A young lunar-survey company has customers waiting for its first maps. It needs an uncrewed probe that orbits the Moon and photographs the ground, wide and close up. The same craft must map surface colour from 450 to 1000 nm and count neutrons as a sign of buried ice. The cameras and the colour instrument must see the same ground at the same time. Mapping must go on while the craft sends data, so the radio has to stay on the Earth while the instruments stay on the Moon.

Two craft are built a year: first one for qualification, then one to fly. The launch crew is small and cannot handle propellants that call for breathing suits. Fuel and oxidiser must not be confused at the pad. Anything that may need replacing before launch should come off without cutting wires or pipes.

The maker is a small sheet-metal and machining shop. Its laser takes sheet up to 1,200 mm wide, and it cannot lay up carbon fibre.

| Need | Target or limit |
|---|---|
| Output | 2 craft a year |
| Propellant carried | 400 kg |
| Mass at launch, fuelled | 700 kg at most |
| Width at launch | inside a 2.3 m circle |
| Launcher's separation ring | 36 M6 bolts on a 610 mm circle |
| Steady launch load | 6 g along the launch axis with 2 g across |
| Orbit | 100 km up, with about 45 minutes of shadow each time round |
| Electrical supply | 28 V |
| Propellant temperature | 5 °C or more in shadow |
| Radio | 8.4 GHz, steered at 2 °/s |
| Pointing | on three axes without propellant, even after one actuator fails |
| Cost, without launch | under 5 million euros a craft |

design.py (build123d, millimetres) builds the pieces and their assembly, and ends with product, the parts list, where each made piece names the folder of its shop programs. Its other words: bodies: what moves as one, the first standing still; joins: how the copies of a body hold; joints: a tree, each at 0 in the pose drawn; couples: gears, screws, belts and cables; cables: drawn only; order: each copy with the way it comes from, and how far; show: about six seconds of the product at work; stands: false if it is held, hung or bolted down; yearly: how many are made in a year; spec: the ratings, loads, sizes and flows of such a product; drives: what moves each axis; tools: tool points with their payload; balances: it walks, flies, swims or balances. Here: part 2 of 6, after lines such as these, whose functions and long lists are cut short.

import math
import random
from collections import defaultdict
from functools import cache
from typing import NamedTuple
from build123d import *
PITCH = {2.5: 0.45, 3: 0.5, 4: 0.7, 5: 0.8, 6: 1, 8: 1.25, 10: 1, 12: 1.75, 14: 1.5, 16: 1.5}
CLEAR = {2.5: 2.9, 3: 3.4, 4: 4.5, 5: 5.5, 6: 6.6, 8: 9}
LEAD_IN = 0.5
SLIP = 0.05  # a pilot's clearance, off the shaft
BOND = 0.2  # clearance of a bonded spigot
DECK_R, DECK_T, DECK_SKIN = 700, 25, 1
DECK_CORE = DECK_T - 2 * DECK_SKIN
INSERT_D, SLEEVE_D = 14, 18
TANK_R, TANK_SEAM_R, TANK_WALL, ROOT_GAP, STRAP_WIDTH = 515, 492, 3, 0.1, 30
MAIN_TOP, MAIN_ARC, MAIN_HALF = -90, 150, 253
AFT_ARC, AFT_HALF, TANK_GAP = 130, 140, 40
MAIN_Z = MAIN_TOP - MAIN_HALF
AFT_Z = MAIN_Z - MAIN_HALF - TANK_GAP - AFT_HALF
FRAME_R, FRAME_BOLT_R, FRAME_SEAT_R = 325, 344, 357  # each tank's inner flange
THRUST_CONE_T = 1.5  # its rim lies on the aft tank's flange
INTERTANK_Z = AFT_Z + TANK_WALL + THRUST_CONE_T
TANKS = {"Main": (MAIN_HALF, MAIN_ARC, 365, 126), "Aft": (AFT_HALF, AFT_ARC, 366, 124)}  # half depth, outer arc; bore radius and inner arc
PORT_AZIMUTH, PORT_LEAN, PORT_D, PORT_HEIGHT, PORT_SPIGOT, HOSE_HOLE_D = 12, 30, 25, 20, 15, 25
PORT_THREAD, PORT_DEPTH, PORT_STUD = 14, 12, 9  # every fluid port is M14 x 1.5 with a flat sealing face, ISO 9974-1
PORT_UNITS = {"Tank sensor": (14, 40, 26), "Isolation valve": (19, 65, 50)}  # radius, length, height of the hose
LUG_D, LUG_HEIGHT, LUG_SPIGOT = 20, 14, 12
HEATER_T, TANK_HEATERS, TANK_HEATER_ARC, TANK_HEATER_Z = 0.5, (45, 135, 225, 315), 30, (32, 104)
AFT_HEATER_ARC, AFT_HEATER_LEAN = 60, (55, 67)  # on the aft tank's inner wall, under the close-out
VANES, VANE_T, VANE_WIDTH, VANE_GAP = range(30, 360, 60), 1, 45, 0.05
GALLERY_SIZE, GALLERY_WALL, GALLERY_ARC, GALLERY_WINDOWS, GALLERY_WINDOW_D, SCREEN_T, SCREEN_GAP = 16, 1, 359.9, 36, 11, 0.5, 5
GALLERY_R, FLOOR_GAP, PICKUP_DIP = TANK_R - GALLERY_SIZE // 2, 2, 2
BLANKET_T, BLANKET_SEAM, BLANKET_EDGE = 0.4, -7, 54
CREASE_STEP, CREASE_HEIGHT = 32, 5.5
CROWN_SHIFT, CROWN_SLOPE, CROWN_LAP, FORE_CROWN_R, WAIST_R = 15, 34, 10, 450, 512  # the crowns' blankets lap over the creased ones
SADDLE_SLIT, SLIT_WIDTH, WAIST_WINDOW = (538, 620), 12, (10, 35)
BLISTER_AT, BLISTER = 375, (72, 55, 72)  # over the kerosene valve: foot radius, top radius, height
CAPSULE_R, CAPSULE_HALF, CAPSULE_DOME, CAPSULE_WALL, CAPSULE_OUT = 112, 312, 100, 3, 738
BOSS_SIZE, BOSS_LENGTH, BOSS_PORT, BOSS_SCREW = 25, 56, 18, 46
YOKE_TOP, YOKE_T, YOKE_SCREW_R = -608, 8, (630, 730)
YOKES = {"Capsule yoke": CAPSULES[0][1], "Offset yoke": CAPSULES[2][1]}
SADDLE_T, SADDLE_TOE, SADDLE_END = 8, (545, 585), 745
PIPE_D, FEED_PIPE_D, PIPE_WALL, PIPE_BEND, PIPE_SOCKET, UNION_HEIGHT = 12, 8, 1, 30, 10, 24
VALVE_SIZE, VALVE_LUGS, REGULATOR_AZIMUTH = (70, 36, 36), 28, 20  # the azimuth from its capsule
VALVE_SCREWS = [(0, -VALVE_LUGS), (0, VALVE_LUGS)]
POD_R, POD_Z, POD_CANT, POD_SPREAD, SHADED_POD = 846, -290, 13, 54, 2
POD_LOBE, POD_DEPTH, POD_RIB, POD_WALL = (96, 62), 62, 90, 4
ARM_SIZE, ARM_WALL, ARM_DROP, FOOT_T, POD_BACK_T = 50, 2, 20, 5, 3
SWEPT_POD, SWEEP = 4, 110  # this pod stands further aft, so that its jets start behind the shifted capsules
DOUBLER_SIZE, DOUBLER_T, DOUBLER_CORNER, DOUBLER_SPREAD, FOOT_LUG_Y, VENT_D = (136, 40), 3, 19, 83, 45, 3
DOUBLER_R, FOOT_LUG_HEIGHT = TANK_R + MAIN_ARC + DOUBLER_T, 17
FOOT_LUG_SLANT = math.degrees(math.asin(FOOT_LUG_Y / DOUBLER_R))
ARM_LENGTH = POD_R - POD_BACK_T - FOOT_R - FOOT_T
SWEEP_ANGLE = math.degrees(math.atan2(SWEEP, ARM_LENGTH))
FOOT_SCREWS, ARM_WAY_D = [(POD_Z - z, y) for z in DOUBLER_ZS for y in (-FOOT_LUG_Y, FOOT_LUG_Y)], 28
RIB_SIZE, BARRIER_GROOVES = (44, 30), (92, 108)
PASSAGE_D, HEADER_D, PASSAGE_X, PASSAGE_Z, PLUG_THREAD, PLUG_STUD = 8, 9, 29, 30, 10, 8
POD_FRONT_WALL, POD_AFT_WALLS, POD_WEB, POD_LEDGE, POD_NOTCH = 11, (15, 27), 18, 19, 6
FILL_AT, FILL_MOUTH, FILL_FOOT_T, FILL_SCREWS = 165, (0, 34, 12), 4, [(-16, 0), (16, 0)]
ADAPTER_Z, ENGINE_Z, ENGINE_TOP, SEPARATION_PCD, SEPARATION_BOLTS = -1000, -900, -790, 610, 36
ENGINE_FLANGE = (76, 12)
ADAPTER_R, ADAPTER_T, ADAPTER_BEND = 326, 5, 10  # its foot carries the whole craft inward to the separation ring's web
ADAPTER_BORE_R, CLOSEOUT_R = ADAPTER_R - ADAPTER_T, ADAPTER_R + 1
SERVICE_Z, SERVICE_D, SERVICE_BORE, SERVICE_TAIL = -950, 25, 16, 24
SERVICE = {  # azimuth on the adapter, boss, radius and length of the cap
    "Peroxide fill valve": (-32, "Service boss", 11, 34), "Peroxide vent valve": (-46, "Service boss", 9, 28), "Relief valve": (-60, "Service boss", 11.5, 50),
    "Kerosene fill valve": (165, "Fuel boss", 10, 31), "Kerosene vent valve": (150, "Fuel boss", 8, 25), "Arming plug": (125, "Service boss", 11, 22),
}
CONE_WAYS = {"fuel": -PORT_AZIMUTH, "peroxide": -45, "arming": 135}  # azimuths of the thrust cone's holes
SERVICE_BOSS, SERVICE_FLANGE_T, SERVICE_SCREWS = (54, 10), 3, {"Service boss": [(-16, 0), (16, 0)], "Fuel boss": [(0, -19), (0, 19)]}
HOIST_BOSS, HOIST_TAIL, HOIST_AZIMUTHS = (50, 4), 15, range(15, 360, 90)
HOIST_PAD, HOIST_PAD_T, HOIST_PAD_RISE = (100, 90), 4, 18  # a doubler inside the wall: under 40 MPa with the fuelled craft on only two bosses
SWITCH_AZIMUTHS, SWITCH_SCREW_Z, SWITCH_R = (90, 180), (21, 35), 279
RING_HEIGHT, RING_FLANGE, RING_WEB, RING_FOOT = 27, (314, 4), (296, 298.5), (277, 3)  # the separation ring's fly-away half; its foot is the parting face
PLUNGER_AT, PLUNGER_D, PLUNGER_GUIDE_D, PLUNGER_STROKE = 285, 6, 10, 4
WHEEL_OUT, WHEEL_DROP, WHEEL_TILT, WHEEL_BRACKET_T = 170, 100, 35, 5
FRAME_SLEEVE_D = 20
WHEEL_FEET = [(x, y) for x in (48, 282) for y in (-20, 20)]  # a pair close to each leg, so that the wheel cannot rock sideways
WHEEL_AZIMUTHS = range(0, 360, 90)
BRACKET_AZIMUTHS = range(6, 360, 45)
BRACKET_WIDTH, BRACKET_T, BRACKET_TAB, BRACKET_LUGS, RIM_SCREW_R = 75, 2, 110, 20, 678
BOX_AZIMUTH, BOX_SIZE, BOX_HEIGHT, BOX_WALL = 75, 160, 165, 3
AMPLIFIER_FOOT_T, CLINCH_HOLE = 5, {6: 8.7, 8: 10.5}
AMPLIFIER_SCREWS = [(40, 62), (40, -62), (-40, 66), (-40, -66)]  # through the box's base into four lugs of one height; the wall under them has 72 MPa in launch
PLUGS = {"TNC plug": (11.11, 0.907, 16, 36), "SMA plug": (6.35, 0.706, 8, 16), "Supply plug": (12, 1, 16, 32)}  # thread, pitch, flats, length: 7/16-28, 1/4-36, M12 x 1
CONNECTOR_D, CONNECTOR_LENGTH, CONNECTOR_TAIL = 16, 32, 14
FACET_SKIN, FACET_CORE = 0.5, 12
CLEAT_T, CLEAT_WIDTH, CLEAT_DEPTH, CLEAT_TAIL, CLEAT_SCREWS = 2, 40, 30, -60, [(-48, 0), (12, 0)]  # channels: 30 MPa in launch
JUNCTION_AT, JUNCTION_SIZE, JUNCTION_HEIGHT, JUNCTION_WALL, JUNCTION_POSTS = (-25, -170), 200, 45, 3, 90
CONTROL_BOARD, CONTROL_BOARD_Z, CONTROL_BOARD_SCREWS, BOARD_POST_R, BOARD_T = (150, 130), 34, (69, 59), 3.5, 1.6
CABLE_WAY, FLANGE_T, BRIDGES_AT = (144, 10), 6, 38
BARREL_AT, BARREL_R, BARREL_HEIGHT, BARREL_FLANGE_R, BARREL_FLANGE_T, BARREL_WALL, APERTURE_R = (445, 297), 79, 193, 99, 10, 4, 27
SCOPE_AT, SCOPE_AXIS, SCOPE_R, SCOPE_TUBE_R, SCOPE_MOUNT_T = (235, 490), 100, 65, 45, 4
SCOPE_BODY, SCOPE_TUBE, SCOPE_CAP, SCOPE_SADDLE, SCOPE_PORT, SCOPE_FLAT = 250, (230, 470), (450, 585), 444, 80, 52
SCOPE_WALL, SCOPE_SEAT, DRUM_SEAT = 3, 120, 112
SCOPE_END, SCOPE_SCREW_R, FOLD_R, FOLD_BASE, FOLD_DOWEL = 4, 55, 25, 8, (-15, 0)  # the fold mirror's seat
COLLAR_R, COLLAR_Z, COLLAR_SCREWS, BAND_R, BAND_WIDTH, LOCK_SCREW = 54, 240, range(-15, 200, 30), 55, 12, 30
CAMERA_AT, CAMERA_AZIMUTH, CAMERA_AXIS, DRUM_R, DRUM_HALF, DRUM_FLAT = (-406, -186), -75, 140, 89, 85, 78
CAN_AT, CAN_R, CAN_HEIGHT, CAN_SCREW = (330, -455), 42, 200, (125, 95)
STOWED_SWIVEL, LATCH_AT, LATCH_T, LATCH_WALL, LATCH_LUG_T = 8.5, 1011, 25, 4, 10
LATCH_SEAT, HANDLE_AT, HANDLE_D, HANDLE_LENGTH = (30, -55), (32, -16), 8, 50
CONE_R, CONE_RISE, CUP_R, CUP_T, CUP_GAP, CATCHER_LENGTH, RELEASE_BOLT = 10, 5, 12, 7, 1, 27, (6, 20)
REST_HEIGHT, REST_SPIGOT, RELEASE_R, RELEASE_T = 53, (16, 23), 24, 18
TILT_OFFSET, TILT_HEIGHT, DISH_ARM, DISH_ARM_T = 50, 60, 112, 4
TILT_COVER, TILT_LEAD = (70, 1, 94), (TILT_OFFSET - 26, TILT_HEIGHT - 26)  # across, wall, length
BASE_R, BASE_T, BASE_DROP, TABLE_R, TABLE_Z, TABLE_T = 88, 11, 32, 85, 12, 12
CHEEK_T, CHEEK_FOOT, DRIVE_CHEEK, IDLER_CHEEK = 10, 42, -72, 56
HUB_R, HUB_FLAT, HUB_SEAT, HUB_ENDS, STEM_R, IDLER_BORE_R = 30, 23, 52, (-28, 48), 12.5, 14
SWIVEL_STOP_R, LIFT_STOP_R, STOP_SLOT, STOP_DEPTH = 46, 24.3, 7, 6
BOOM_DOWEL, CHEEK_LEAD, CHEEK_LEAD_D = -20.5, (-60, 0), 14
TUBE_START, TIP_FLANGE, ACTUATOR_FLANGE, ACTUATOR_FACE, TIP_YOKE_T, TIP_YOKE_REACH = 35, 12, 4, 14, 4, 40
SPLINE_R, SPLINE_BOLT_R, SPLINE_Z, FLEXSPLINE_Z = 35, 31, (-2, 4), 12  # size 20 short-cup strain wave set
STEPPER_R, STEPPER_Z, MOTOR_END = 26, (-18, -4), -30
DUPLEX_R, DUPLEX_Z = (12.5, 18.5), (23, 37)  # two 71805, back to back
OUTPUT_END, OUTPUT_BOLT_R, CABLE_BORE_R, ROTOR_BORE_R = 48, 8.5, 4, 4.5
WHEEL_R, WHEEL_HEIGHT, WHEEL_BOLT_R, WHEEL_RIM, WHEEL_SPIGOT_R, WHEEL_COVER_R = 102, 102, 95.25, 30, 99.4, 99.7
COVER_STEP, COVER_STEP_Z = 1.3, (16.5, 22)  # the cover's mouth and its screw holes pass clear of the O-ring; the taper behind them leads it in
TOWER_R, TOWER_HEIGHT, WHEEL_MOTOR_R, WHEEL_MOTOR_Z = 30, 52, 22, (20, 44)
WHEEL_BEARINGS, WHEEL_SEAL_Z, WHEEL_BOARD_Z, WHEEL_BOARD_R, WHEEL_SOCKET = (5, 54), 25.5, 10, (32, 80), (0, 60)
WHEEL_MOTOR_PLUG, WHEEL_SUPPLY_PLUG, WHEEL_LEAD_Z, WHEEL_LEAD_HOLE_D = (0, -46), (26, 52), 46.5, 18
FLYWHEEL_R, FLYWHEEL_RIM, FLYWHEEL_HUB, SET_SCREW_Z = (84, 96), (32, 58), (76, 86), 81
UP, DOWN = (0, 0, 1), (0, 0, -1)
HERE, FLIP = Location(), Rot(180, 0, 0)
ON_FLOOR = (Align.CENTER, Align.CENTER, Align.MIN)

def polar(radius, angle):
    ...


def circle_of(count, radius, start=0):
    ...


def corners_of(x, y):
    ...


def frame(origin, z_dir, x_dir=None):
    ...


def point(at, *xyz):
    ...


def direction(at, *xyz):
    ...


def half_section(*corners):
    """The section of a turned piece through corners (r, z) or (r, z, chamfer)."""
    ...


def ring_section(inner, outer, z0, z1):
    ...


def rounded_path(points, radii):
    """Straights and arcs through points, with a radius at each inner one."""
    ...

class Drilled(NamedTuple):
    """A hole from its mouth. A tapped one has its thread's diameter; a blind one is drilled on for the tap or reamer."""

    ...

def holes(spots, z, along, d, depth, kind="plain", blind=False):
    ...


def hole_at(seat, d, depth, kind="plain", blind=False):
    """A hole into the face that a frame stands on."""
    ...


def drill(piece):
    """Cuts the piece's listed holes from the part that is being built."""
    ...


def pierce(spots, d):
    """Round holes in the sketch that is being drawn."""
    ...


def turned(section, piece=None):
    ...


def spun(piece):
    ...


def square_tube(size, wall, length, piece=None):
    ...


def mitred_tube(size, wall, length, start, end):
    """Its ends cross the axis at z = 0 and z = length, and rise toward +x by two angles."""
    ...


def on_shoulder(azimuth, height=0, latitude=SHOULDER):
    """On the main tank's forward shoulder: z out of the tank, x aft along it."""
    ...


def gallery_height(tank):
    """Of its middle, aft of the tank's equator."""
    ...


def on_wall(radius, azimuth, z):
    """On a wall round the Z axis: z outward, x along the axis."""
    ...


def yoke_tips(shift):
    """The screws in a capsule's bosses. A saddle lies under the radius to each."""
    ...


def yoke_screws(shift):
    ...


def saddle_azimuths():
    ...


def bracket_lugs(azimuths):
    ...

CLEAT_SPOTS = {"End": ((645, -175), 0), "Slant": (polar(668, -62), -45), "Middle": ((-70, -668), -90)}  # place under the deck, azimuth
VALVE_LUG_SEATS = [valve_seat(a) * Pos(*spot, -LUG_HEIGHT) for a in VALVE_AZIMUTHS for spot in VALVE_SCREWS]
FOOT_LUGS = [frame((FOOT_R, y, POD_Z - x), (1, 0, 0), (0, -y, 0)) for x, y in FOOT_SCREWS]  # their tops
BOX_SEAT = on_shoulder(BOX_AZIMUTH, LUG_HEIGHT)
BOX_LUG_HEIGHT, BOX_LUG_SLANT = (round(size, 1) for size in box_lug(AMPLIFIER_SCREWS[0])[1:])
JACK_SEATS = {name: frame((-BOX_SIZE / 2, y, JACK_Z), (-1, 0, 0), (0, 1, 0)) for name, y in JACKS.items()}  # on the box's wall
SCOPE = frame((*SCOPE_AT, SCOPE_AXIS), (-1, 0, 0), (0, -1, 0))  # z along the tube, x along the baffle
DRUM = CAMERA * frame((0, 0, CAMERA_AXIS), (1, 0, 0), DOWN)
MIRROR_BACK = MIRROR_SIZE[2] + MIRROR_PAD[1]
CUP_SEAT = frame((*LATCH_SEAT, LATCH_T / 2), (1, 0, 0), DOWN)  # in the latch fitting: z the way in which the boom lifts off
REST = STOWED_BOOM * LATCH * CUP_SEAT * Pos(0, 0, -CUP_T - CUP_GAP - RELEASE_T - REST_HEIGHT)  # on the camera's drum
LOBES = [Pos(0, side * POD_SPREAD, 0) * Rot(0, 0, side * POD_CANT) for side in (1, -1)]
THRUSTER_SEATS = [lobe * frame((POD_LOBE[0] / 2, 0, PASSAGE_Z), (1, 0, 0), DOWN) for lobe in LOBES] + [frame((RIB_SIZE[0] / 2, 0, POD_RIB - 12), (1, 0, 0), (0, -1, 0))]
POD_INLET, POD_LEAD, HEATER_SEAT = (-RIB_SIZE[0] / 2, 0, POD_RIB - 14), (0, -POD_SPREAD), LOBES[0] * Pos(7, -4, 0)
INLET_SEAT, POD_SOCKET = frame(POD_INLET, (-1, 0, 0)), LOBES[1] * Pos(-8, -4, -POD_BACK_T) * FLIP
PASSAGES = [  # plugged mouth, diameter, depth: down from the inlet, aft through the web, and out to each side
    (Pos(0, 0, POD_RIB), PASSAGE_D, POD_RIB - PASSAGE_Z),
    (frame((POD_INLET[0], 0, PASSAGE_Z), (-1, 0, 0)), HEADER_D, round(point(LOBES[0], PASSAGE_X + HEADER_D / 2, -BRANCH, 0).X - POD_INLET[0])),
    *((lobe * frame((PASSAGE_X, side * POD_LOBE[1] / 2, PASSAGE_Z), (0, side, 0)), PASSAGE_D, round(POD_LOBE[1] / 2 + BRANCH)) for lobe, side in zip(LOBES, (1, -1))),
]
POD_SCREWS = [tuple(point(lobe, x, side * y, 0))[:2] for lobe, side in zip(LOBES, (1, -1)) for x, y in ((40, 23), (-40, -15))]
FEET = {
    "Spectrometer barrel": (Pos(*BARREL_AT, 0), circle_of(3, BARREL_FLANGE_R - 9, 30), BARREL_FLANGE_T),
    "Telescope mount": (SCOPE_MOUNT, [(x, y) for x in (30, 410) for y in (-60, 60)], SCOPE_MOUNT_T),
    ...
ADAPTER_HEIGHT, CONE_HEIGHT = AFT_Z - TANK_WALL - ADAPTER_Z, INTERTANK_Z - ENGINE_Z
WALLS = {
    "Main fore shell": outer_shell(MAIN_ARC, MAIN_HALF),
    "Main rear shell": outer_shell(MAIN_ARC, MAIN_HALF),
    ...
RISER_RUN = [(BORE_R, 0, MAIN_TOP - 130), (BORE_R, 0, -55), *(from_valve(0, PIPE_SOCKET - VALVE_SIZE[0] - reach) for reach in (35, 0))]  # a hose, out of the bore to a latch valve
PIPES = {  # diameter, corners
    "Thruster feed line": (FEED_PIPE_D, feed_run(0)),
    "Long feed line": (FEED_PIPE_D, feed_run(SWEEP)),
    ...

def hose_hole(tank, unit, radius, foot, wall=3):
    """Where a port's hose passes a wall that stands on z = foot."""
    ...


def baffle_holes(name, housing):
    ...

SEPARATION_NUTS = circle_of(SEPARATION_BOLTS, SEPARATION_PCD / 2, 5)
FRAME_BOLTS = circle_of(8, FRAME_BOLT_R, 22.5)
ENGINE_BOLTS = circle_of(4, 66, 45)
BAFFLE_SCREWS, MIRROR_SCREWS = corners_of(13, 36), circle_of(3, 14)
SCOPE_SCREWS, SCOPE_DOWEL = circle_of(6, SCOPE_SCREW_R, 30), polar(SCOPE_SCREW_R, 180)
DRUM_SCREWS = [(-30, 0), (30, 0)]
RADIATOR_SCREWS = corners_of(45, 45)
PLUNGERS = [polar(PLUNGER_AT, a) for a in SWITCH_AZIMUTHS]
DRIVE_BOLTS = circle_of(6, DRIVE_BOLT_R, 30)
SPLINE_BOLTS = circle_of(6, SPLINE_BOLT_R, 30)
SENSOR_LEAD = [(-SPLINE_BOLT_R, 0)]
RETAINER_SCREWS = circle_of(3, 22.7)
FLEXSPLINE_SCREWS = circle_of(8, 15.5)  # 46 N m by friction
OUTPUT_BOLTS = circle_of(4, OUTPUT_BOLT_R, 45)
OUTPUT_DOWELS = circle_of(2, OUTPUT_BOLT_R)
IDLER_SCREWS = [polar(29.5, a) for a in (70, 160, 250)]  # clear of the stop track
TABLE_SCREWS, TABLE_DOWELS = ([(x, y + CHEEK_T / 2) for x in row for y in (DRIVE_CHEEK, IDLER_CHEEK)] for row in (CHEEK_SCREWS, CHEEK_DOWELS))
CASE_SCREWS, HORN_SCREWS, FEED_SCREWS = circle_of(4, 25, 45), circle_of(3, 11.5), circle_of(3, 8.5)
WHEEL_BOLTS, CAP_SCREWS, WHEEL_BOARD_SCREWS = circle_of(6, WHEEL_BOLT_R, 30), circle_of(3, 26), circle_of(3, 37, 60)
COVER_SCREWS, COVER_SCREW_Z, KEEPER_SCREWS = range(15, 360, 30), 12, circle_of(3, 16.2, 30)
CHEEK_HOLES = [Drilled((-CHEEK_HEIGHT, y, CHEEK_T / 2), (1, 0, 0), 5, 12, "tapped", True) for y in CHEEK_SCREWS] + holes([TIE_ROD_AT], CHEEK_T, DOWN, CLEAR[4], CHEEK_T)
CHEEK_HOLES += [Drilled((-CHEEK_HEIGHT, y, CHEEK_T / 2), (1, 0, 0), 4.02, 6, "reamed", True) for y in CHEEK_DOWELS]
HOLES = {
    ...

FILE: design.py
    "Gallery": holes(circle_of(GALLERY_WINDOWS, GALLERY_R, 180 / GALLERY_WINDOWS), GALLERY_SIZE / 2 + 1, DOWN, GALLERY_WINDOW_D, GALLERY_SIZE + 2)
    + holes([(-GALLERY_R, 0)], -GALLERY_SIZE / 2 - 1, UP, PIPE_D + SLIP, 4),
    "Foot doubler": [hole_at(on_wall(DOUBLER_R, 0, 0), VENT_D, DOUBLER_T + 1)],
    **dict.fromkeys(("Box lug", "Foot lug"), holes([(0, 0)], 0, DOWN, 6, 13, "tapped", True)),
    "Fore crown blanket": holes([tuple(point(seat, 0, 0, 2))[:2] for seat in VALVE_LUG_SEATS], 1, DOWN, LUG_D + 5, 4),
    "Engine blanket": holes(PLUNGERS, 0, DOWN, PLUNGER_GUIDE_D + 2, 1),
    "Separation ring": holes(SEPARATION_NUTS, 0, DOWN, CLEAR[6], RING_FLANGE[1]) + holes(PLUNGERS, -RING_HEIGHT, UP, PLUNGER_D + 2, RING_FOOT[1]),
    **{piece: holes(yoke_screws(shift), 0, UP, CLEAR[4], YOKE_T) for piece, shift in YOKES.items()},
    "Yoke saddle": [Drilled((r, YOKE_TOP - YOKE_T - AFT_Z - AFT_HALF, SADDLE_T / 2), (0, -1, 0), 4, 10, "tapped", True) for r in YOKE_SCREW_R],
    "Capsule boss": [
        Drilled((0, 0, 0), UP, 6, BOSS_PORT + 3, blind=True),
        Drilled((BOSS_SIZE / 2, 0, BOSS_PORT), (-1, 0, 0), PORT_THREAD, PORT_DEPTH, "tapped", True),
        Drilled((BOSS_SIZE / 2, 0, BOSS_SCREW), (-1, 0, 0), 6, 14, "tapped", True),
    ],
    "Intertank shell": holes(FRAME_BOLTS, 0, UP, CLINCH_HOLE[8], 3)
    + [hose_hole(*port, FRAME_SEAT_R + 3, INTERTANK_Z) for port in (("Main", "Isolation valve"), ("Aft", "Tank sensor"))],
    "Frame nut": holes([(0, 0)], 5.5, DOWN, 8, 6.9, "tapped"),
    "Launch adapter": holes(FRAME_BOLTS, ADAPTER_HEIGHT, DOWN, CLEAR[8], ADAPTER_T) + holes(SEPARATION_NUTS, 0, UP, CLINCH_HOLE[6], ADAPTER_T)
    + [hole_at(on_wall(ADAPTER_R + 1, a, SERVICE_Z - ADAPTER_Z), SERVICE_D, ADAPTER_T + 3) for a in (*(row[0] for row in SERVICE.values()), *HOIST_AZIMUTHS)]
    + [hole_at(on_wall(ADAPTER_R + 1, a, z), CLEAR[4], ADAPTER_T + 2) for a in SWITCH_AZIMUTHS for z in SWITCH_SCREW_Z]
    + [hose_hole("Aft", "Isolation valve", ADAPTER_R, ADAPTER_Z, ADAPTER_T)],
    **{boss: holes(spots, SERVICE_BOSS[1], DOWN, 4, SERVICE_BOSS[1], "tapped") for boss, spots in SERVICE_SCREWS.items()},
    "Hoist boss": holes([(0, 0)], HOIST_BOSS[1], DOWN, 12, HOIST_BOSS[1] + HOIST_TAIL, "tapped"),
    "Hoist doubler": [hole_at(on_wall(ADAPTER_BORE_R, 0, z), d, HOIST_PAD_T + 1) for z, d in ((-HOIST_PAD_RISE, SERVICE_D), (HOIST_PAD_RISE, VENT_D))],
    "Separation switch": [hole_at(on_wall(ADAPTER_BORE_R, 0, z), 4, 10, "tapped", True) for z in SWITCH_SCREW_Z],
    "Outrigger foot": holes([(FILL_AT + x, y) for x, y in FILL_SCREWS], 0, UP, 4, FOOT_T, "tapped"),
    "Outrigger arm": [Drilled((ARM_SIZE / 2, 0, ARM_LENGTH / 2), (-1, 0, 0), 10, ARM_WALL)],
    "Box wall": [hole_at(seat, round(PLUGS[name][0]) + 4, BOX_WALL) for name, seat in JACK_SEATS.items()],
    "Thrust cone": holes(FRAME_BOLTS, CONE_HEIGHT, DOWN, CLEAR[8], THRUST_CONE_T) + holes(ENGINE_BOLTS, 0, UP, CLEAR[6], THRUST_CONE_T)
    + [Drilled((*polar(200, a), 69), (*polar(0.5, a), -0.866), 25, 8) for a in CONE_WAYS.values()],
    "Main engine": holes(ENGINE_BOLTS, 0, DOWN, 6, 12, "tapped"),
    "Thruster pod": holes(POD_SCREWS, 0, UP, 4, 10, "tapped", True)
    + [hole_at(*passage, blind=True) for passage in PASSAGES]
    + [hole_at(seat, 5, RIB_SIZE[0] / 2, blind=True) for seat in (INLET_SEAT, THRUSTER_SEATS[-1])]
    + [hole_at(seat, PORT_THREAD, PORT_DEPTH, "tapped", True) for seat in (INLET_SEAT, *THRUSTER_SEATS)]
    + [hole_at(mouth, PLUG_THREAD, PLUG_STUD + 1, "tapped", True) for mouth, *_ in PASSAGES]
    + holes([POD_LEAD], POD_DEPTH, DOWN, 10, POD_WALL),
    "Deck insert": holes([(0, 0)], 0, UP, 5, DECK_CORE, "tapped"),
    "Facet insert": holes([(0, 0)], 0, UP, 4, FACET_CORE, "tapped"),
    "Radio amplifier": holes(RADIATOR_SCREWS, BOX_HEIGHT, DOWN, 4, 10, "tapped", True),
    "Deck bracket": holes([(RIM_SCREW_R, 0)], -DECK_T, DOWN, CLINCH_HOLE[6], BRACKET_T)
    + [Drilled(tuple(point(on_shoulder(0, LUG_HEIGHT), 0, y, 0)), tuple(direction(on_shoulder(0), *UP)), CLEAR[6], BRACKET_T) for y in (-BRACKET_LUGS, BRACKET_LUGS)],
    "Wheel bracket": holes(WHEEL_FEET, 0, UP, CLINCH_HOLE[6], WHEEL_BRACKET_T),
    **{f"{kind} cleat": holes(CLEAT_SCREWS, 0, UP, CLINCH_HOLE[6], CLEAT_T) for kind in CLEAT_SPOTS},
    "Junction cover": holes(FEET["Junction cover"][1], JUNCTION_HEIGHT, DOWN, 10, JUNCTION_HEIGHT - FLANGE_T, "flat", True)
    + holes(FEET["Junction cover"][1], 0, UP, CLEAR[5], FLANGE_T) + holes(corners_of(*CONTROL_BOARD_SCREWS), CONTROL_BOARD_Z, UP, 3, 7.5, "tapped", True),
    "Spectrometer barrel": holes(FEET["Spectrometer barrel"][1], 0, UP, CLEAR[5], BARREL_FLANGE_T) + [Drilled((-BARREL_R, 0, 22), (1, 0, 0), 8, 6)],
    "Telescope body": holes(SCOPE_SCREWS, SCOPE_END, UP, 4, 10, "tapped", True) + holes([SCOPE_DOWEL], SCOPE_END, UP, 3.98, 7, "reamed", True)
    + [Drilled((SCOPE_FLAT, 0, SCOPE_PORT), (-1, 0, 0), 2 * FOLD_R, 20, "flat")] + baffle_holes("Telescope", SCOPE)
    + [hole_at(on_wall(COLLAR_R, a, COLLAR_Z), CLEAR[3], 10) for a in COLLAR_SCREWS],
    "Telescope tube": [hole_at(on_wall(SCOPE_TUBE_R, a, COLLAR_Z), 3, SCOPE_WALL + 1, "tapped") for a in COLLAR_SCREWS],
    "Telescope cap": [hole_at(on_wall(BAND_R, a, SCOPE_CAP[0] + BAND_WIDTH / 2), 4, 11, "tapped") for a in (0, 180)],
    "Mirror seat": holes([*SCOPE_SCREWS, (0, 0)], 0, UP, CLEAR[4], FOLD_BASE) + holes([SCOPE_DOWEL], 0, UP, 4.02, SCOPE_END, "reamed")
    + holes([FOLD_DOWEL], 0, UP, 3.98, FOLD_BASE, "reamed"),
    "Fold mirror": holes([(0, 0)], FOLD_BASE, UP, 4, 10, "tapped", True) + holes([FOLD_DOWEL], FOLD_BASE, UP, 4.02, 5, "reamed", True),
    "Camera drum": baffle_holes("Camera", DRUM)
    + [Drilled((DRUM_FLAT, 0, z), (-1, 0, 0), 5, 12, "tapped", True) for z, _ in DRUM_SCREWS] + [hole_at(DRUM.inverse() * REST, REST_SPIGOT[0], REST_SPIGOT[1] + 4)],
    "Boom rest": holes([(0, 0)], REST_HEIGHT, DOWN, 12, 15, "tapped", True) + holes([(0, 0)], -REST_SPIGOT[1], UP, 8, 58),
    "Latch fitting": [hole_at(CUP_SEAT * FLIP, 16, LATCH_LUG_T, "tapped")] + holes([HANDLE_AT], LATCH_T, DOWN, HANDLE_D + BOND, LATCH_T),
    "Release nut": holes([(0, 0)], RELEASE_T + CONE_RISE, DOWN, RELEASE_BOLT[0], 12, "tapped"),
    "Turning mirror": holes(MIRROR_SCREWS, MIRROR_BACK, DOWN, 3, 6, "tapped", True),
    "Camera pedestal": holes(FEET["Camera pedestal"][1], 0, UP, CLEAR[5], FLANGE_T) + holes(DRUM_SCREWS, CAMERA_AXIS - DRUM_FLAT, DOWN, CLEAR[5], FLANGE_T),
    "Detector can": holes(FEET["Detector can"][1], 0, UP, CLEAR[5], FLANGE_T) + [hole_at(on_wall(CAN_R, *CAN_SCREW), 5, 5, "tapped"), Drilled((0, CAN_R, 14), (0, -1, 0), 8, 6)],
    "Drive housing": holes(DRIVE_BOLTS, -4, UP, CLEAR[3], 4) + holes(SPLINE_BOLTS, SPLINE_Z[1], UP, 3, 9, "tapped", True)
    + holes(RETAINER_SCREWS, DUPLEX_Z[0], UP, 2.5, 5.5, "tapped", True) + holes(SENSOR_LEAD, SPLINE_Z[1], UP, 3, 37)
    + [Drilled((-30, 0, 40.5), (1, 0, 0), 2.5, 8)],
    "Motor housing": holes(SPLINE_BOLTS + SENSOR_LEAD, MOTOR_END, UP, CLEAR[3], SPLINE_Z[0] - MOTOR_END) + holes([(-19, 0)], MOTOR_END, UP, 5, 10),
    "Circular spline": holes(SPLINE_BOLTS + SENSOR_LEAD, SPLINE_Z[0], UP, CLEAR[3], 6),
    "Flexspline": holes(FLEXSPLINE_SCREWS, FLEXSPLINE_Z, DOWN, CLEAR[3], 3),
    "Output shaft": holes(FLEXSPLINE_SCREWS, FLEXSPLINE_Z, UP, 3, 6, "tapped") + holes(OUTPUT_BOLTS, OUTPUT_END, DOWN, 4, 12, "tapped", True)
    + holes(OUTPUT_DOWELS, OUTPUT_END, DOWN, 3.98, 7, "reamed", True),

    "Gimbal base": holes(FEET["Gimbal base"][1], BASE_T, DOWN, CLEAR[5], BASE_T) + holes(FEET["Gimbal base"][1], BASE_T, DOWN, 10, BASE_T - FLANGE_T, "flat", True)
    + holes(DRIVE_BOLTS, -BASE_DROP, UP, 3, 8, "tapped", True) + holes([(SWIVEL_STOP_R, 0)], BASE_T, DOWN, 5.98, 23, "reamed", True),
    "Turntable": holes(OUTPUT_BOLTS, TABLE_T, DOWN, CLEAR[4], 8) + holes(OUTPUT_DOWELS, TABLE_T, DOWN, 4.02, 8, "reamed")
    + holes(TABLE_SCREWS, 0, UP, CLEAR[5], TABLE_T) + holes(TABLE_SCREWS, 0, UP, 10, 6, "flat", True) + holes(TABLE_DOWELS, 0, UP, 3.98, TABLE_T, "reamed"),
    "Drive cheek": CHEEK_HOLES + holes(DRIVE_BOLTS, CHEEK_T, DOWN, 3, CHEEK_T, "tapped") + holes([CHEEK_LEAD], CHEEK_T, DOWN, CHEEK_LEAD_D, CHEEK_T),
    "Idler cheek": CHEEK_HOLES + holes(IDLER_SCREWS, CHEEK_T, DOWN, 3, CHEEK_T, "tapped"),
    "Idler stub": holes(IDLER_SCREWS, IDLER_CHEEK + CHEEK_T + 8, DOWN, CLEAR[3], 8) + holes(IDLER_SCREWS, IDLER_CHEEK + CHEEK_T + 8, DOWN, 6, 4, "flat", True),
    "Tie rod": holes([(0, 0)], DRIVE_CHEEK + CHEEK_T, UP, 4, 9, "tapped", True) + holes([(0, 0)], IDLER_CHEEK, DOWN, 4, 9, "tapped", True),
    "Boom hub": holes(OUTPUT_BOLTS, HUB_ENDS[0] + 4, UP, CLEAR[4], 6) + holes(OUTPUT_DOWELS, HUB_ENDS[0] + 4, UP, 4.02, 6, "reamed")
    + holes([(LIFT_STOP_R, 0)], HUB_ENDS[1], DOWN, 5.98, 16, "reamed", True)
    + [Drilled((HUB_FLAT, 0, 0), (-1, 0, 0), 2 * STEM_R, 2 * HUB_FLAT, "reamed"), Drilled((HUB_FLAT, 0, BOOM_DOWEL), (-1, 0, 0), 3.98, 7, "reamed", True)],
    "Root plug": [Drilled((0, -STEM_R, 0), (0, 1, 0), 11, STEM_R), Drilled((0, BOOM_DOWEL, HUB_FLAT), UP, 4.02, 5, "reamed", True)],
    "Tip plug": holes(CASE_SCREWS, TIP_FLANGE, DOWN, 3, 7.5, "tapped", True),
    "Actuator case": holes(CASE_SCREWS, 0, UP, CLEAR[3], 4),
    "Actuator output": holes(HORN_SCREWS, ACTUATOR_FACE, DOWN, 3, 5.7, "tapped"),
    "Tip yoke": [Drilled((TIP_YOKE_REACH, TILT_OFFSET + y, TILT_HEIGHT + z), (-1, 0, 0), 3, TIP_YOKE_T, "tapped") for y, z in CASE_SCREWS],
    "Cover post": holes([(0, 0)], 0, UP, 3, 8, "tapped", True) + holes([(0, 0)], TILT_COVER[2], DOWN, 3, 8, "tapped", True),
    "Feed base": holes(FEED_SCREWS, 0, UP, 3, 8, "tapped", True),
    "Wheel base": holes(WHEEL_BOLTS, 0, UP, 4, 9, "tapped", True) + holes([WHEEL_SOCKET], 0, UP, 20, 3)
    + holes(CAP_SCREWS, TOWER_HEIGHT, DOWN, 3, 8, "tapped", True) + holes(WHEEL_BOARD_SCREWS, WHEEL_BOARD_Z, DOWN, 3, 6, "tapped", True)
    + [Drilled((*polar(WHEEL_SPIGOT_R + COVER_STEP, a), COVER_SCREW_Z), (*polar(-1, a), 0), 3, 6, "tapped", True) for a in COVER_SCREWS]
    + holes(KEEPER_SCREWS, WHEEL_BEARINGS[0] + 8, DOWN, 2.5, 6, "tapped", True) + [Drilled((0, -TOWER_R, WHEEL_LEAD_Z), (0, 1, 0), 4, 10)],
    "Bearing cap": holes(CAP_SCREWS, TOWER_HEIGHT + 4, DOWN, CLEAR[3], 4),
    "Flywheel": holes(circle_of(24, 90), FLYWHEEL_RIM[0], UP, 4, 6, "tapped", True)  # for balancing screws
    + [Drilled((14, 0, SET_SCREW_Z), (-1, 0, 0), 3, 9.5, "tapped")],
    "Wheel cover": [Drilled((*polar(WHEEL_COVER_R + COVER_STEP + 1, a), WHEEL_HEIGHT - COVER_SCREW_Z), (*polar(-1, a), 0), CLEAR[3], 2) for a in COVER_SCREWS],
}
STUDS = {  # d, pitch, root, tip
    "Root plug": (20, 1.5, -HUB_FLAT, -36), "Wheel shaft": (8, 1.25, FLYWHEEL_HUB[1], 97), "Release nut": (12, 1.75, 0, -12), "Hold-down cup": (16, 1.5, 0, LATCH_LUG_T),
    **dict.fromkeys((*PORT_UNITS, "Gas union", "Feed union", "Thruster"), (PORT_THREAD, PITCH[PORT_THREAD], 0, -PORT_STUD)),
    "Break connector": (CONNECTOR_D, 1.5, 0, -CONNECTOR_TAIL), "Passage plug": (PLUG_THREAD, PITCH[PLUG_THREAD], 0, -PLUG_STUD),
}


# ---------------------------------------------------------------- tanks and blankets


def make_main_fore_shell():
    return spun("Main fore shell")


def make_main_rear_shell():
    return spun("Main rear shell")


def make_main_inner_shell():
    return spun("Main inner shell")


def make_aft_outer_shell():
    return spun("Aft outer shell")


def make_aft_inner_shell():
    return spun("Aft inner shell")


def weld_boss(piece, d, height, hole, length=TANK_WALL + 1, bore=0):
    """Stands on a wall, with its spigot in a hole."""
    spigot = (hole - SLIP) / 2
    return turned(half_section((bore / 2, -length), (spigot, -length, LEAD_IN), (spigot, 0), (d / 2, 0), (d / 2, height, LEAD_IN), (bore / 2, height)), piece)


def make_tank_lug():
    return weld_boss("Tank lug", LUG_D, LUG_HEIGHT, LUG_SPIGOT)


def make_tank_port():
    return weld_boss("Tank port", PORT_D, PORT_HEIGHT, LUG_SPIGOT, PORT_SPIGOT)


def doubler(piece, radius, thickness, size):
    """A rolled patch about +X, welded all round and vented."""
    arc = math.degrees(size[0] / (radius + thickness / 2))
    with BuildPart() as patch:
        revolve(Rot(0, 0, -arc / 2) * ring_section(radius, radius + thickness, -size[1] / 2, size[1] / 2), Axis.Z, arc)
        fillet(patch.edges().sort_by(SortBy.LENGTH)[:4], DOUBLER_CORNER)
        drill(piece)
    return patch.part


def make_foot_doubler():
    """Two of an outrigger's lugs stand on it, with no hole in the tank's wall."""
    return doubler("Foot doubler", TANK_R + MAIN_ARC, DOUBLER_T, DOUBLER_SIZE)


def sawn_lug(piece, height, slant):
    """Sawn to the wall's slope and welded on it, with no hole; z = 0 is its top."""
    with BuildPart() as lug:
        revolve(ring_section(0, LUG_D / 2, -height - LUG_D, 0), Axis.Z)
        split(bisect_by=Plane(Pos(0, 0, -height) * Rot(0, -slant, 0)))
        drill(piece)
    return lug.part


def make_box_lug():
    return sawn_lug("Box lug", BOX_LUG_HEIGHT, BOX_LUG_SLANT)


def make_foot_lug():
    return sawn_lug("Foot lug", FOOT_LUG_HEIGHT, FOOT_LUG_SLANT)


def girth_strap(tank):
    """Bridges the two flanges on the wet side, so that the wall pulls straight across them."""
    r = TANKS[tank][2] + TANK_WALL
    return turned(ring_section(r, r + TANK_WALL, 0, STRAP_WIDTH))


def make_main_strap():
    return girth_strap("Main")


def make_aft_strap():
    return girth_strap("Aft")


def tank_vane(tank):
    """A rib round the tank's section; y points aft. It carries the gallery and damps slosh round the ring."""
    half, arc, bore, inner_arc = TANKS[tank]
    inset, notch = TANK_WALL + VANE_GAP, GALLERY_SIZE + 2 * SCREEN_T + BOND
    with BuildPart() as vane:
        with BuildSketch() as plan:
            with Locations((bore + inset, 0)):
                Rectangle(TANK_R + arc - bore - 2 * inset, 2 * (half - inset), align=(Align.MIN, Align.CENTER))
            fillet(plan.vertices().group_by(Axis.X)[0], inner_arc - inset)
            fillet(plan.vertices().group_by(Axis.X)[-1], arc - inset)
            offset(amount=-VANE_WIDTH, mode=Mode.SUBTRACT)
            with Locations((bore + inset, 0)):
                Rectangle(2 * TANK_WALL, STRAP_WIDTH + 10, mode=Mode.SUBTRACT)
            with Locations((GALLERY_R, gallery_height(tank) - notch / 2)):
                Rectangle(notch, VANE_WIDTH, align=(Align.CENTER, Align.MIN), mode=Mode.SUBTRACT)
        extrude(amount=VANE_T)
    return vane.part


def make_main_vane():
    return tank_vane("Main")


def make_aft_vane():
    return tank_vane("Aft")


def hoop(outside, wall, arc, piece=None):
    with BuildPart() as tube:
        with BuildSketch(Plane.XZ):
            with Locations((GALLERY_R, 0)):
                Rectangle(outside, outside)
                Rectangle(outside - 2 * wall, outside - 2 * wall, mode=Mode.SUBTRACT)
        revolve(axis=Axis.Z, revolution_arc=arc)
        if piece:
            drill(piece)
    return tube.part


def make_gallery():
    """Its ends are butt-welded, opposite the outlet."""
    return hoop(GALLERY_SIZE, GALLERY_WALL, GALLERY_ARC, "Gallery")


def make_gallery_screen():
    return hoop(GALLERY_SIZE + 2 * SCREEN_T, SCREEN_T - SLIP, 360 - SCREEN_GAP)


def port_unit(piece):
    radius, length, _ = PORT_UNITS[piece]
    with BuildPart() as unit:
        revolve(half_section((0, -PORT_STUD), (PORT_THREAD / 2, -PORT_STUD, 1), (PORT_THREAD / 2, 8), (radius, 8, 1), (radius, length, 2), (0, length)), Axis.Z)
        with BuildSketch():
            RegularPolygon(11, 6, major_radius=False)
        extrude(amount=8)
    return unit.part


def make_tank_sensor():
    return port_unit("Tank sensor")


def make_isolation_valve():
    return port_unit("Isolation valve")


def make_tank_heater():
    r = TANKS["Main"][2] - SLIP
    with BuildPart() as heater:
        revolve(ring_section(r - HEATER_T, r, *TANK_HEATER_Z), Axis.Z, TANK_HEATER_ARC)
    return heater.part


def make_aft_heater():
    half, _, bore, arc = TANKS["Aft"]
    near, far = AFT_HEATER_LEAN
    with BuildPart() as heater:
        with BuildSketch(Plane.XZ):
            with Locations((bore + arc, half - arc)):
                Circle(arc + HEATER_T)
                Circle(arc, mode=Mode.SUBTRACT)
                Polygon((0, 0), polar(2 * arc, 90 + near), polar(2 * arc, 90 + far), align=None, mode=Mode.INTERSECT)
        revolve(axis=Axis.Z, revolution_arc=AFT_HEATER_ARC)
    return heater.part


def make_intertank_shell():
    return spun("Intertank shell")


def creased(surface, rows, columns, under, over):
    """Creased film between two heights above a surface, which gives a point, its normal and the lift there for a row and column."""
    dice = random.Random(3)
    nodes = {(i, j): surface(i + dice.uniform(-0.2, 0.2), j + dice.uniform(-0.2, 0.2), dice.random()) for i in rows for j in columns}
    low, high = ({key: at + normal * (lift + h) for key, (at, normal, lift) in nodes.items()} for h in (under, over))
    rim = [(rows[0], j) for j in columns[:-1]] + [(i, columns[-1]) for i in rows[:-1]] + [(rows[-1], j) for j in columns[:0:-1]] + [(i, columns[0]) for i in rows[:0:-1]]
    cells = [[(i, j), (i + 1, j), (i + 1, j + 1), (i, j + 1), (i, j)][(i + j) % 2:][:4] for i in rows[:-1] for j in columns[:-1]]
    patches = [[side[key] for key in cell] for side in (low, high) for cell in cells]
    patches += [[low[a], low[b], high[b], high[a]] for a, b in zip(rim, rim[1:] + rim[:1])]
    return Solid(Shell([Face(Wire.make_polygon(crease)) for a, b, c, d in patches for crease in ((a, b, c), (a, c, d))]))


@cache
def tank_film(arc, half, under=0, over=BLANKET_T):
    """A little more than a quarter of a ring tank's outside."""
    belt, count = half - arc, round(math.pi / 2 * (TANK_R + arc) / CREASE_STEP)

    def surface(row, column, chance):
        run = (row - 0.5) * CREASE_STEP
        z = max(-belt, min(belt, run))
        out = Vector(polar(1, 90 * column / count))
        normal = out * math.cos((run - z) / arc) + Vector(UP) * math.sin((run - z) / arc)
        taped = round(row) in (0, 1) and round(column) % 8 in (0, 1)
        spot, lift = out * TANK_R + Vector(0, 0, z) + normal * arc, 0.15 if taped else 1.2 + CREASE_HEIGHT * chance
        off_doubler = point(Rot(0, 0, BLANKET_SEAM), *spot).Y, abs(spot.Z) - DOUBLER_SPREAD
        raised = arc == MAIN_ARC and all(abs(off) < size / 2 + 1.4 * CREASE_STEP for off, size in zip(off_doubler, DOUBLER_SIZE))
        return spot, normal, max(lift, DOUBLER_T + 1) if raised else lift

    rows = math.ceil((belt + arc * math.radians(BLANKET_EDGE)) / CREASE_STEP - 0.25)
    return creased(surface, range(-rows, rows + 2), range(-1, count + 2), under, over)


def tank_blanket(arc, half, piece=None):
    with BuildPart() as blanket:
        add(tank_film(arc, half))
        height = 2 * (half - arc + arc * math.sin(math.radians(BLANKET_EDGE)))
        with Locations((0.3, 0.3, 0)):
            Box(DECK_R, DECK_R, height, align=(Align.MIN, Align.MIN, Align.CENTER), mode=Mode.INTERSECT)
        if piece:
            drill(piece)
    return blanket.part


def lug_holes(box):
    seats = bracket_lugs(BRACKET_AZIMUTHS[:2]) + [top * Pos(0, 0, -FOOT_LUG_HEIGHT) for top in FOOT_LUGS]
    seats += [BOX_SEAT * Pos(*spot, -BOX_LUG_HEIGHT) for spot in AMPLIFIER_SCREWS if box]
    return [hole_at(Rot(0, 0, -BLANKET_SEAM) * Pos(0, 0, -MAIN_Z) * seat * Pos(0, 0, 12), LUG_D + 5, 16) for seat in seats]


HOLES |= {"Main blanket": lug_holes(False), "Box blanket": lug_holes(True)}


def make_main_blanket():
    return tank_blanket(MAIN_ARC, MAIN_HALF, "Main blanket")


def make_box_blanket():
    return tank_blanket(MAIN_ARC, MAIN_HALF, "Box blanket")


def make_aft_blanket():
    return tank_blanket(AFT_ARC, AFT_HALF)


def make_fore_crown_blanket():
    return spun("Fore crown blanket")


def make_rear_crown_blanket():
    return spun("Rear crown blanket")


def saddle_slits():
    with BuildPart() as slits:
        with BuildSketch():
            with Locations(*[Rot(0, 0, a) * Pos(sum(SADDLE_SLIT) / 2, 0) for a in saddle_azimuths()]):
                SlotCenterToCenter(SADDLE_SLIT[1] - SADDLE_SLIT[0], SLIT_WIDTH)
        extrude(amount=AFT_ARC, both=True)
    return slits.part


def make_saddle_blanket():
    """On the aft tank's forward crown, slit where the saddles are bedded."""
    with BuildPart() as blanket:
        add(spun("Saddle blanket"))
        add(saddle_slits(), mode=Mode.SUBTRACT)
    return blanket.part


def make_waist_blanket():
    """Half of a band that shuts the gap between the tanks, from +Y round to -Y, with a window for each saddle."""
    half = TANK_GAP / 2 - BLANKET_T
    with BuildPart() as blanket:
        revolve(Rot(0, 0, 90) * ring_section(WAIST_R - BLANKET_T, WAIST_R, -half, half), Axis.Z, 180)
        with Locations(*[Rot(0, 0, a) * Pos(WAIST_R, 0, 0) for a in saddle_azimuths()]):
            Box(SLIT_WIDTH, *WAIST_WINDOW, mode=Mode.SUBTRACT)
    return blanket.part


def make_closeout_blanket():
    """Spans from the aft tank's shoulder to the adapter; z points aft."""
    with BuildPart() as blanket:
        add(spun("Closeout blanket"))
        with Locations(polar(BLISTER_AT, PORT_AZIMUTH)):
            Cone(*(size + BLANKET_T for size in BLISTER), align=ON_FLOOR)
            Cone(*BLISTER, align=ON_FLOOR, mode=Mode.SUBTRACT)
        Hole(CLOSEOUT_R)
    return blanket.part


def make_engine_blanket():
    """Its outer layers are silica cloth and metal foil, against the engine's heat."""
    return spun("Engine blanket")


def capsule_film(under=0, over=BLANKET_T):
    """A little more than half of a capsule that lies along Z."""
    belt, belt_rows, dome_rows, count = CAPSULE_HALF - CAPSULE_DOME, 8, 7, 14

    def surface(row, column, chance):
        straight = max(-belt_rows, min(belt_rows, row))
        latitude = math.radians(88) * (round(row) - round(straight)) / dome_rows
        out = Vector(polar(1, 180 * (round(column) if latitude else column) / count - 90))
        normal = out * math.cos(latitude) + Vector(UP) * math.sin(latitude)
        taped = abs(round(row)) in (5, 6) and round(column) in (3, 4, 10, 11)
        lift = 0.4 if taped else 1.2 + 0.75 * CREASE_HEIGHT * chance * min(1, 3 * normal.X ** 2)
        return out * (CAPSULE_R - CAPSULE_DOME) + Vector(0, 0, belt * straight / belt_rows) + normal * CAPSULE_DOME, normal, lift

    rows = belt_rows + dome_rows
    return creased(surface, range(-rows, rows + 1), range(-1, count + 2), under, over)


def make_capsule_blanket():
    with BuildPart() as blanket:
        add(capsule_film())
        with Locations((0.3, 0, 0)):
            Box(2 * CAPSULE_R, 3 * CAPSULE_R, 2 * CAPSULE_HALF, align=(Align.MIN, Align.CENTER, Align.CENTER), mode=Mode.INTERSECT)
    return blanket.part


def panel_film(under=0, over=BLANKET_T):
    """A little more than one side of the amplifier's box, which faces +X."""

    def surface(row, column, chance):
        taped = abs(round(row)) in (2, 3) and abs(round(column)) in (2, 3)
        return Vector(0, column, row) * (0.6 * CREASE_STEP), Vector(1, 0, 0), 0.1 if taped else 0.6 + CREASE_HEIGHT / 2 * chance

    return creased(surface, range(-5, 6), range(-5, 6), under, over)


def make_panel_blanket():
    with BuildPart() as blanket:
        add(panel_film())
        Box(BOX_SIZE, BOX_SIZE - 4 * BOX_WALL, BOX_HEIGHT - 2 * BOX_WALL, mode=Mode.INTERSECT)
    return blanket.part


def make_capsule_half():
    return spun("Capsule half")


def make_capsule_boss():
    with BuildPart() as boss:
        Box(BOSS_SIZE, BOSS_SIZE, BOSS_LENGTH, align=ON_FLOOR)
        drill("Capsule boss")
    return boss.part


def capsule_yoke(piece):
    """Ties two saddles together and holds a capsule by both end bosses."""
    tips, root, corners = yoke_tips(YOKES[piece]), YOKE_SCREW_R[0], []
    for side, tip in zip((-1, 1), tips):
        along, away = tip.normalized(), Vector(UP).cross(tip.normalized()) * side
        corners += [along * r + away * w for r, w in ((root - 12, 20), (tip.length + 10, 11), (tip.length + 10, -11), (root + 2, -19))][::-side]
    with BuildPart() as yoke:
        with BuildSketch() as plan:
            Polygon(*corners, align=None)
            fillet(plan.vertices(), 8)
            pierce(tips, CLEAR[6])
        extrude(amount=YOKE_T)
        drill(piece)
    return yoke.part


def make_capsule_yoke():
    return capsule_yoke("Capsule yoke")


def make_offset_yoke():
    return capsule_yoke("Offset yoke")


def make_yoke_saddle():
    """A beam from the intertank tube, bedded on the aft tank's shoulder; y = 0 is that tank's crown. It clears both crowns."""
    seat, low, high, root = YOKE_TOP - YOKE_T - AFT_Z - AFT_HALF, 3, TANK_GAP - 4, FRAME_SEAT_R + 3
    heel, toe = ((r, math.sqrt(AFT_ARC ** 2 - (r - TANK_R) ** 2) - AFT_ARC) for r in SADDLE_TOE)
    with BuildPart() as saddle:
        with BuildSketch():
            with BuildLine():
                Polyline(toe, (SADDLE_END, low), (SADDLE_END, seat), (toe[0] + 20, seat), (toe[0], high), (root, high), (root, low), (heel[0] - 6, low), heel)
                RadiusArc(heel, toe, AFT_ARC)
            make_face()
        extrude(amount=SADDLE_T)
        drill("Yoke saddle")
    return saddle.part


def swept_tube(corners, outside, bore):
    points = [Vector(p) for p in corners]
    path = Wire(rounded_path(points, [PIPE_BEND] * len(points)))
    with BuildPart() as tube:
        with BuildSketch(Plane(points[0], z_dir=points[1] - points[0])):
            Circle(outside / 2)
            Circle(bore / 2, mode=Mode.SUBTRACT)
        sweep(path=path)
    return tube.part


def pipe(piece):
    d, corners = PIPES[piece]
    return swept_tube(corners, d, d - 2 * PIPE_WALL)


def line_jacket(piece):
    """Heater tape and insulation on a peroxide line: it loses 0.5 W in shadow and has 2 W."""
    first, *bends, last = map(Vector, PIPES[piece][1])
    start, end = (a + (b - a).normalized() * (PIPE_SOCKET + 1) for a, b in ((first, bends[0]), (last, bends[-1])))
    return swept_tube([start, *bends, end], PIPE_D, FEED_PIPE_D + BOND / 2)


def make_line_jacket():
    return line_jacket("Thruster feed line")


def make_long_jacket():
    return line_jacket("Long feed line")


def make_hose_jacket():
    """Heats a peroxide hose from where it leaves the warm room between the tanks."""
    return swept_tube(RISER_RUN, 14, 8)


def tube_union(d):
    """A stud with its face seal, and a nut whose ferrule bites on the pipe."""
    with BuildPart() as union:
        revolve(half_section((0, -PORT_STUD), (PORT_THREAD / 2, -PORT_STUD, 1), (PORT_THREAD / 2, UNION_HEIGHT), (0, UNION_HEIGHT)), Axis.Z)
        for low, high in ((0, 8), (11, UNION_HEIGHT)):
            with BuildSketch(Plane.XY.offset(low)):
                RegularPolygon(9.5, 6, major_radius=False)
            extrude(amount=high - low)
        with Locations((0, 0, UNION_HEIGHT)):
            CounterBoreHole(3, d / 2, PIPE_SOCKET + 1)
    return union.part


def make_gas_union():
    return tube_union(PIPE_D)


def make_feed_union():
    return tube_union(FEED_PIPE_D)


def make_thruster_feed_line():
    return pipe("Thruster feed line")


def make_long_feed_line():
    return pipe("Long feed line")


def make_pickup_tube():
    return pipe("Pickup tube")


def make_upper_pressurant_line():
    return pipe("Upper pressurant line")


def make_far_pressurant_line():
    return pipe("Far pressurant line")


def make_near_pressurant_line():
    return pipe("Near pressurant line")


def make_upper_fill_line():
    return pipe("Upper fill line")


def make_far_fill_line():
    return pipe("Far fill line")


def make_near_fill_line():
    return pipe("Near fill line")


def valve_block(d):
    """A valve on a foot, with a ferrule port for a pipe."""
    with BuildPart() as valve:
        Box(*VALVE_SIZE, align=ON_FLOOR)
        chamfer(valve.edges().filter_by(Axis.X).group_by(Axis.Z)[-1], 8)
        with BuildSketch():
            RectangleRounded(24, 2 * VALVE_LUGS + LUG_D, 6)
            pierce(VALVE_SCREWS, CLEAR[6])
        extrude(amount=FLANGE_T)
        with Locations(frame((VALVE_SIZE[0] / 2, 0, VALVE_SIZE[2] / 2), (1, 0, 0))):
            CounterBoreHole(3, d / 2, PIPE_SOCKET + 1)
    return valve.part


def make_regulator():
    return valve_block(PIPE_D)


def make_latch_valve():
    return valve_block(FEED_PIPE_D)


def make_fill_valve():
    with BuildPart() as valve:
        with BuildSketch():
            RectangleRounded(44, 24, 6)
            pierce(FILL_SCREWS, CLEAR[4])
        extrude(amount=FILL_FOOT_T)
        revolve(half_section((0, 0), (10, 0), (10, 24, 1), (6, 24), (6, 34, 1), (0, 34)), Axis.Z)
        with Locations(frame(FILL_MOUTH, (0, -1, 0))):
            Cylinder(9, FILL_MOUTH[1], align=ON_FLOOR)
            Cylinder(PIPE_D / 2, PIPE_SOCKET + 1, align=ON_FLOOR, mode=Mode.SUBTRACT)
    return valve.part


# ---------------------------------------------------------------- engine bay, outriggers, brackets


def make_launch_adapter():
    return spun("Launch adapter")


def make_thrust_cone():
    return spun("Thrust cone")


def make_main_engine():
    top, (flange, t) = ENGINE_TOP - ENGINE_Z, ENGINE_FLANGE
    with BuildPart() as engine:
        with BuildSketch(Plane.XZ):
            with BuildLine():
                Polyline((16, -125), (38, -95), (38, -20), (0, -20), (0, top), (45, top), (50, top - 10), (50, 0), (flange, 0), (flange, -t), (41, -t), (41, -96), (19, -125))
                Spline((19, -125), (75, -230), (120, -380))
                Line((120, -380), (118, -380))
                Spline((118, -380), (73, -230), (16, -125))
            make_face()
        revolve(axis=Axis.Z)
        drill("Main engine")
    return engine.part


def make_service_boss():
    return weld_boss("Service boss", *SERVICE_BOSS, SERVICE_D, bore=SERVICE_BORE)


def make_fuel_boss():
    """Its screws take no oxidiser valve."""
    return weld_boss("Fuel boss", *SERVICE_BOSS, SERVICE_D, bore=SERVICE_BORE)


def make_hoist_boss():
    """Takes the M12 bolt of a lifting frame or a stand. Its thread lies inside the wall and doubler, and its face close to them."""
    return weld_boss("Hoist boss", *HOIST_BOSS, SERVICE_D, HOIST_TAIL)


def make_hoist_doubler():
    return doubler("Hoist doubler", ADAPTER_BORE_R - HOIST_PAD_T, HOIST_PAD_T, HOIST_PAD)


def service_fitting(piece):
    """A capped fitting with a two-hole flange."""
    _, boss, radius, length = SERVICE[piece]
    spigot, flange, t = (SERVICE_BORE - BOND) / 2, math.hypot(*SERVICE_SCREWS[boss][0]) + 6, SERVICE_FLANGE_T
    with BuildPart() as fitting:
        revolve(half_section((0, -SERVICE_TAIL), (spigot, -SERVICE_TAIL, 1), (spigot, 0), (flange, 0), (flange, t), (radius, t), (radius, length, 1), (0, length)), Axis.Z)
        with Locations(*SERVICE_SCREWS[boss]):
            Hole(CLEAR[4] / 2)
    return fitting.part


def make_peroxide_fill_valve():
    return service_fitting("Peroxide fill valve")


def make_peroxide_vent_valve():
    return service_fitting("Peroxide vent valve")


def make_kerosene_fill_valve():
    return service_fitting("Kerosene fill valve")


def make_kerosene_vent_valve():
    return service_fitting("Kerosene vent valve")


def make_relief_valve():
    return service_fitting("Relief valve")


def make_arming_plug():
    return service_fitting("Arming plug")


def make_separation_switch():
    """Screwed to the adapter's wall. Its plunger stands out of the ring's parting face, where the launcher's half holds it in."""
    wall, top = ADAPTER_BORE_R, SWITCH_SCREW_Z[1] + 7
    with BuildPart() as switch:
        revolve(half_section((SWITCH_R, ADAPTER_T), (wall, ADAPTER_T, ADAPTER_BEND), (wall, top), (wall - 15, top), (wall - 15, 21), (SWITCH_R, 21)), Axis.Z)
        Box(ADAPTER_R, 26, top, align=(Align.MIN, Align.CENTER, Align.MIN), mode=Mode.INTERSECT)
        with Locations(Pos(PLUNGER_AT, 0, ADAPTER_T) * FLIP):
            Cylinder(PLUNGER_GUIDE_D / 2, RING_HEIGHT - RING_FOOT[1], align=ON_FLOOR)
            Cylinder(PLUNGER_D / 2, ADAPTER_T + RING_HEIGHT + PLUNGER_STROKE, align=ON_FLOOR)
        drill("Separation switch")
    return switch.part


def make_separation_ring():
    """The groove in which the launcher's half latches is left out."""
    (rim, t), (inner, outer), (toe, foot), h = RING_FLANGE, RING_WEB, RING_FOOT, RING_HEIGHT
    return turned(half_section((inner, 0), (inner, foot - h), (toe, foot - h), (toe, -h), (outer, -h, LEAD_IN), (outer, -t), (rim, -t), (rim, 0)), "Separation ring")


SHELF_SLEEVES = [tuple(point(Rot(0, 0, a), *foot, 0))[:2] for a in WHEEL_AZIMUTHS for foot in WHEEL_FEET]


def shelf_layer(thickness, frame_hole, foot_hole):
    """The shelf is a sandwich like the deck: its first mode lies over 100 Hz, and the wheels reach 72."""
    with BuildPart() as layer:
        with BuildSketch():
            Circle(FRAME_SEAT_R)
            pierce(FRAME_BOLTS, frame_hole)
            pierce(circle_of(4, 215, 45), 170)
            pierce(SHELF_SLEEVES, foot_hole)
        extrude(amount=thickness)
    return layer.part


def make_wheel_shelf():
    return shelf_layer(DECK_SKIN, CLEAR[8], CLEAR[6])


def make_shelf_core():
    return shelf_layer(DECK_CORE, FRAME_SLEEVE_D + BOND, SLEEVE_D + BOND)


WHEEL_SEAT = Pos(WHEEL_OUT, 0, WHEEL_DROP) * Rot(0, WHEEL_TILT, 0)


def make_wheel_bracket():
    with BuildPart() as bracket:
        extrude(WALLS["Wheel bracket"].section(), 30, both=True)
        with BuildSketch(Plane(WHEEL_SEAT)):
            Circle(WHEEL_R + 3)
        extrude(amount=-WHEEL_BRACKET_T)
        with Locations(WHEEL_SEAT):
            Hole(78, WHEEL_BRACKET_T + 1)
            with Locations(*WHEEL_BOLTS):
                Hole(CLEAR[4] / 2, WHEEL_BRACKET_T + 1)
        drill("Wheel bracket")
    return bracket.part


def make_outrigger_foot():
    (x0, _), *_, (x1, y) = FOOT_SCREWS
    with BuildPart() as foot:
        with BuildSketch():
            with Locations(((x0 + x1) / 2, 0)):
                RectangleRounded(x1 - x0 + 22, 2 * y + 22, 11)
            RectangleRounded(FILL_AT + 24, 28, 6, align=(Align.MIN, Align.CENTER))
            pierce(FOOT_SCREWS, CLEAR[6])
            pierce([(ARM_DROP, 0)], ARM_WAY_D)
        extrude(amount=FOOT_T)
        drill("Outrigger foot")
    return foot.part

def make_outrigger_arm():
    return square_tube(ARM_SIZE, ARM_WALL, ARM_LENGTH, "Outrigger arm")


def make_swept_arm():
    return mitred_tube(ARM_SIZE, ARM_WALL, math.hypot(ARM_LENGTH, SWEEP), SWEEP_ANGLE, SWEEP_ANGLE)


def pod_outline(side_wall=0, front_wall=0, aft_wall=0):
    """Two canted valve housings and the web between them; x points aft."""
    x, y = POD_LOBE[0] / 2, POD_LOBE[1] / 2 - side_wall
    lobe = [point(LOBES[0], u, v, 0) for u, v in ((x - aft_wall, -y), (x - aft_wall, y), (front_wall - x, y), (front_wall - x, POD_NOTCH - y))]
    notch = POD_INLET[0] + front_wall
    half = [(p.X, p.Y) for p in lobe[:3 if front_wall else 4]] + [(notch, lobe[3].Y + (notch - lobe[3].X) * math.tan(math.radians(POD_CANT)))]
    return half + [(u, -v) for u, v in half[::-1]]


def make_pod_back():
    with BuildPart() as back:
        with BuildSketch() as plan:
            Polygon(*pod_outline(), align=None)
            fillet(plan.vertices(), 4)
            pierce(POD_SCREWS, CLEAR[4])
            pierce([(ARM_DROP, 0)], ARM_WAY_D)
            pierce([tuple(POD_SOCKET.position)[:2]], CONNECTOR_D + 0.5)
        extrude(amount=POD_BACK_T)
    return back.part


def make_thruster_pod():
    with BuildPart() as pod:
        with BuildSketch() as plan:
            Polygon(*pod_outline(), align=None)
            fillet(plan.vertices().filter_by_position(Axis.X, POD_INLET[0] - 1, POD_INLET[0] + 1), 11)
        extrude(amount=POD_DEPTH)
        with Locations((0, 0, POD_DEPTH)):  # seat of the inlet and the middle thruster
            Box(*RIB_SIZE, POD_RIB - POD_DEPTH, align=ON_FLOOR)
        with BuildSketch() as room:
            Polygon(*pod_outline(POD_WALL, POD_FRONT_WALL, POD_AFT_WALLS[0]), align=None)
            fillet(room.vertices(), 11)
        extrude(amount=POD_LEDGE, mode=Mode.SUBTRACT)
        with BuildSketch() as pockets:
            Polygon(*pod_outline(POD_WALL, POD_FRONT_WALL, POD_AFT_WALLS[1]), align=None)
            Rectangle(2 * POD_LOBE[0], POD_WEB, mode=Mode.SUBTRACT)
            fillet(pockets.vertices(), 11)
        extrude(amount=POD_DEPTH - POD_WALL, mode=Mode.SUBTRACT)
        drill("Thruster pod")
    return pod.part
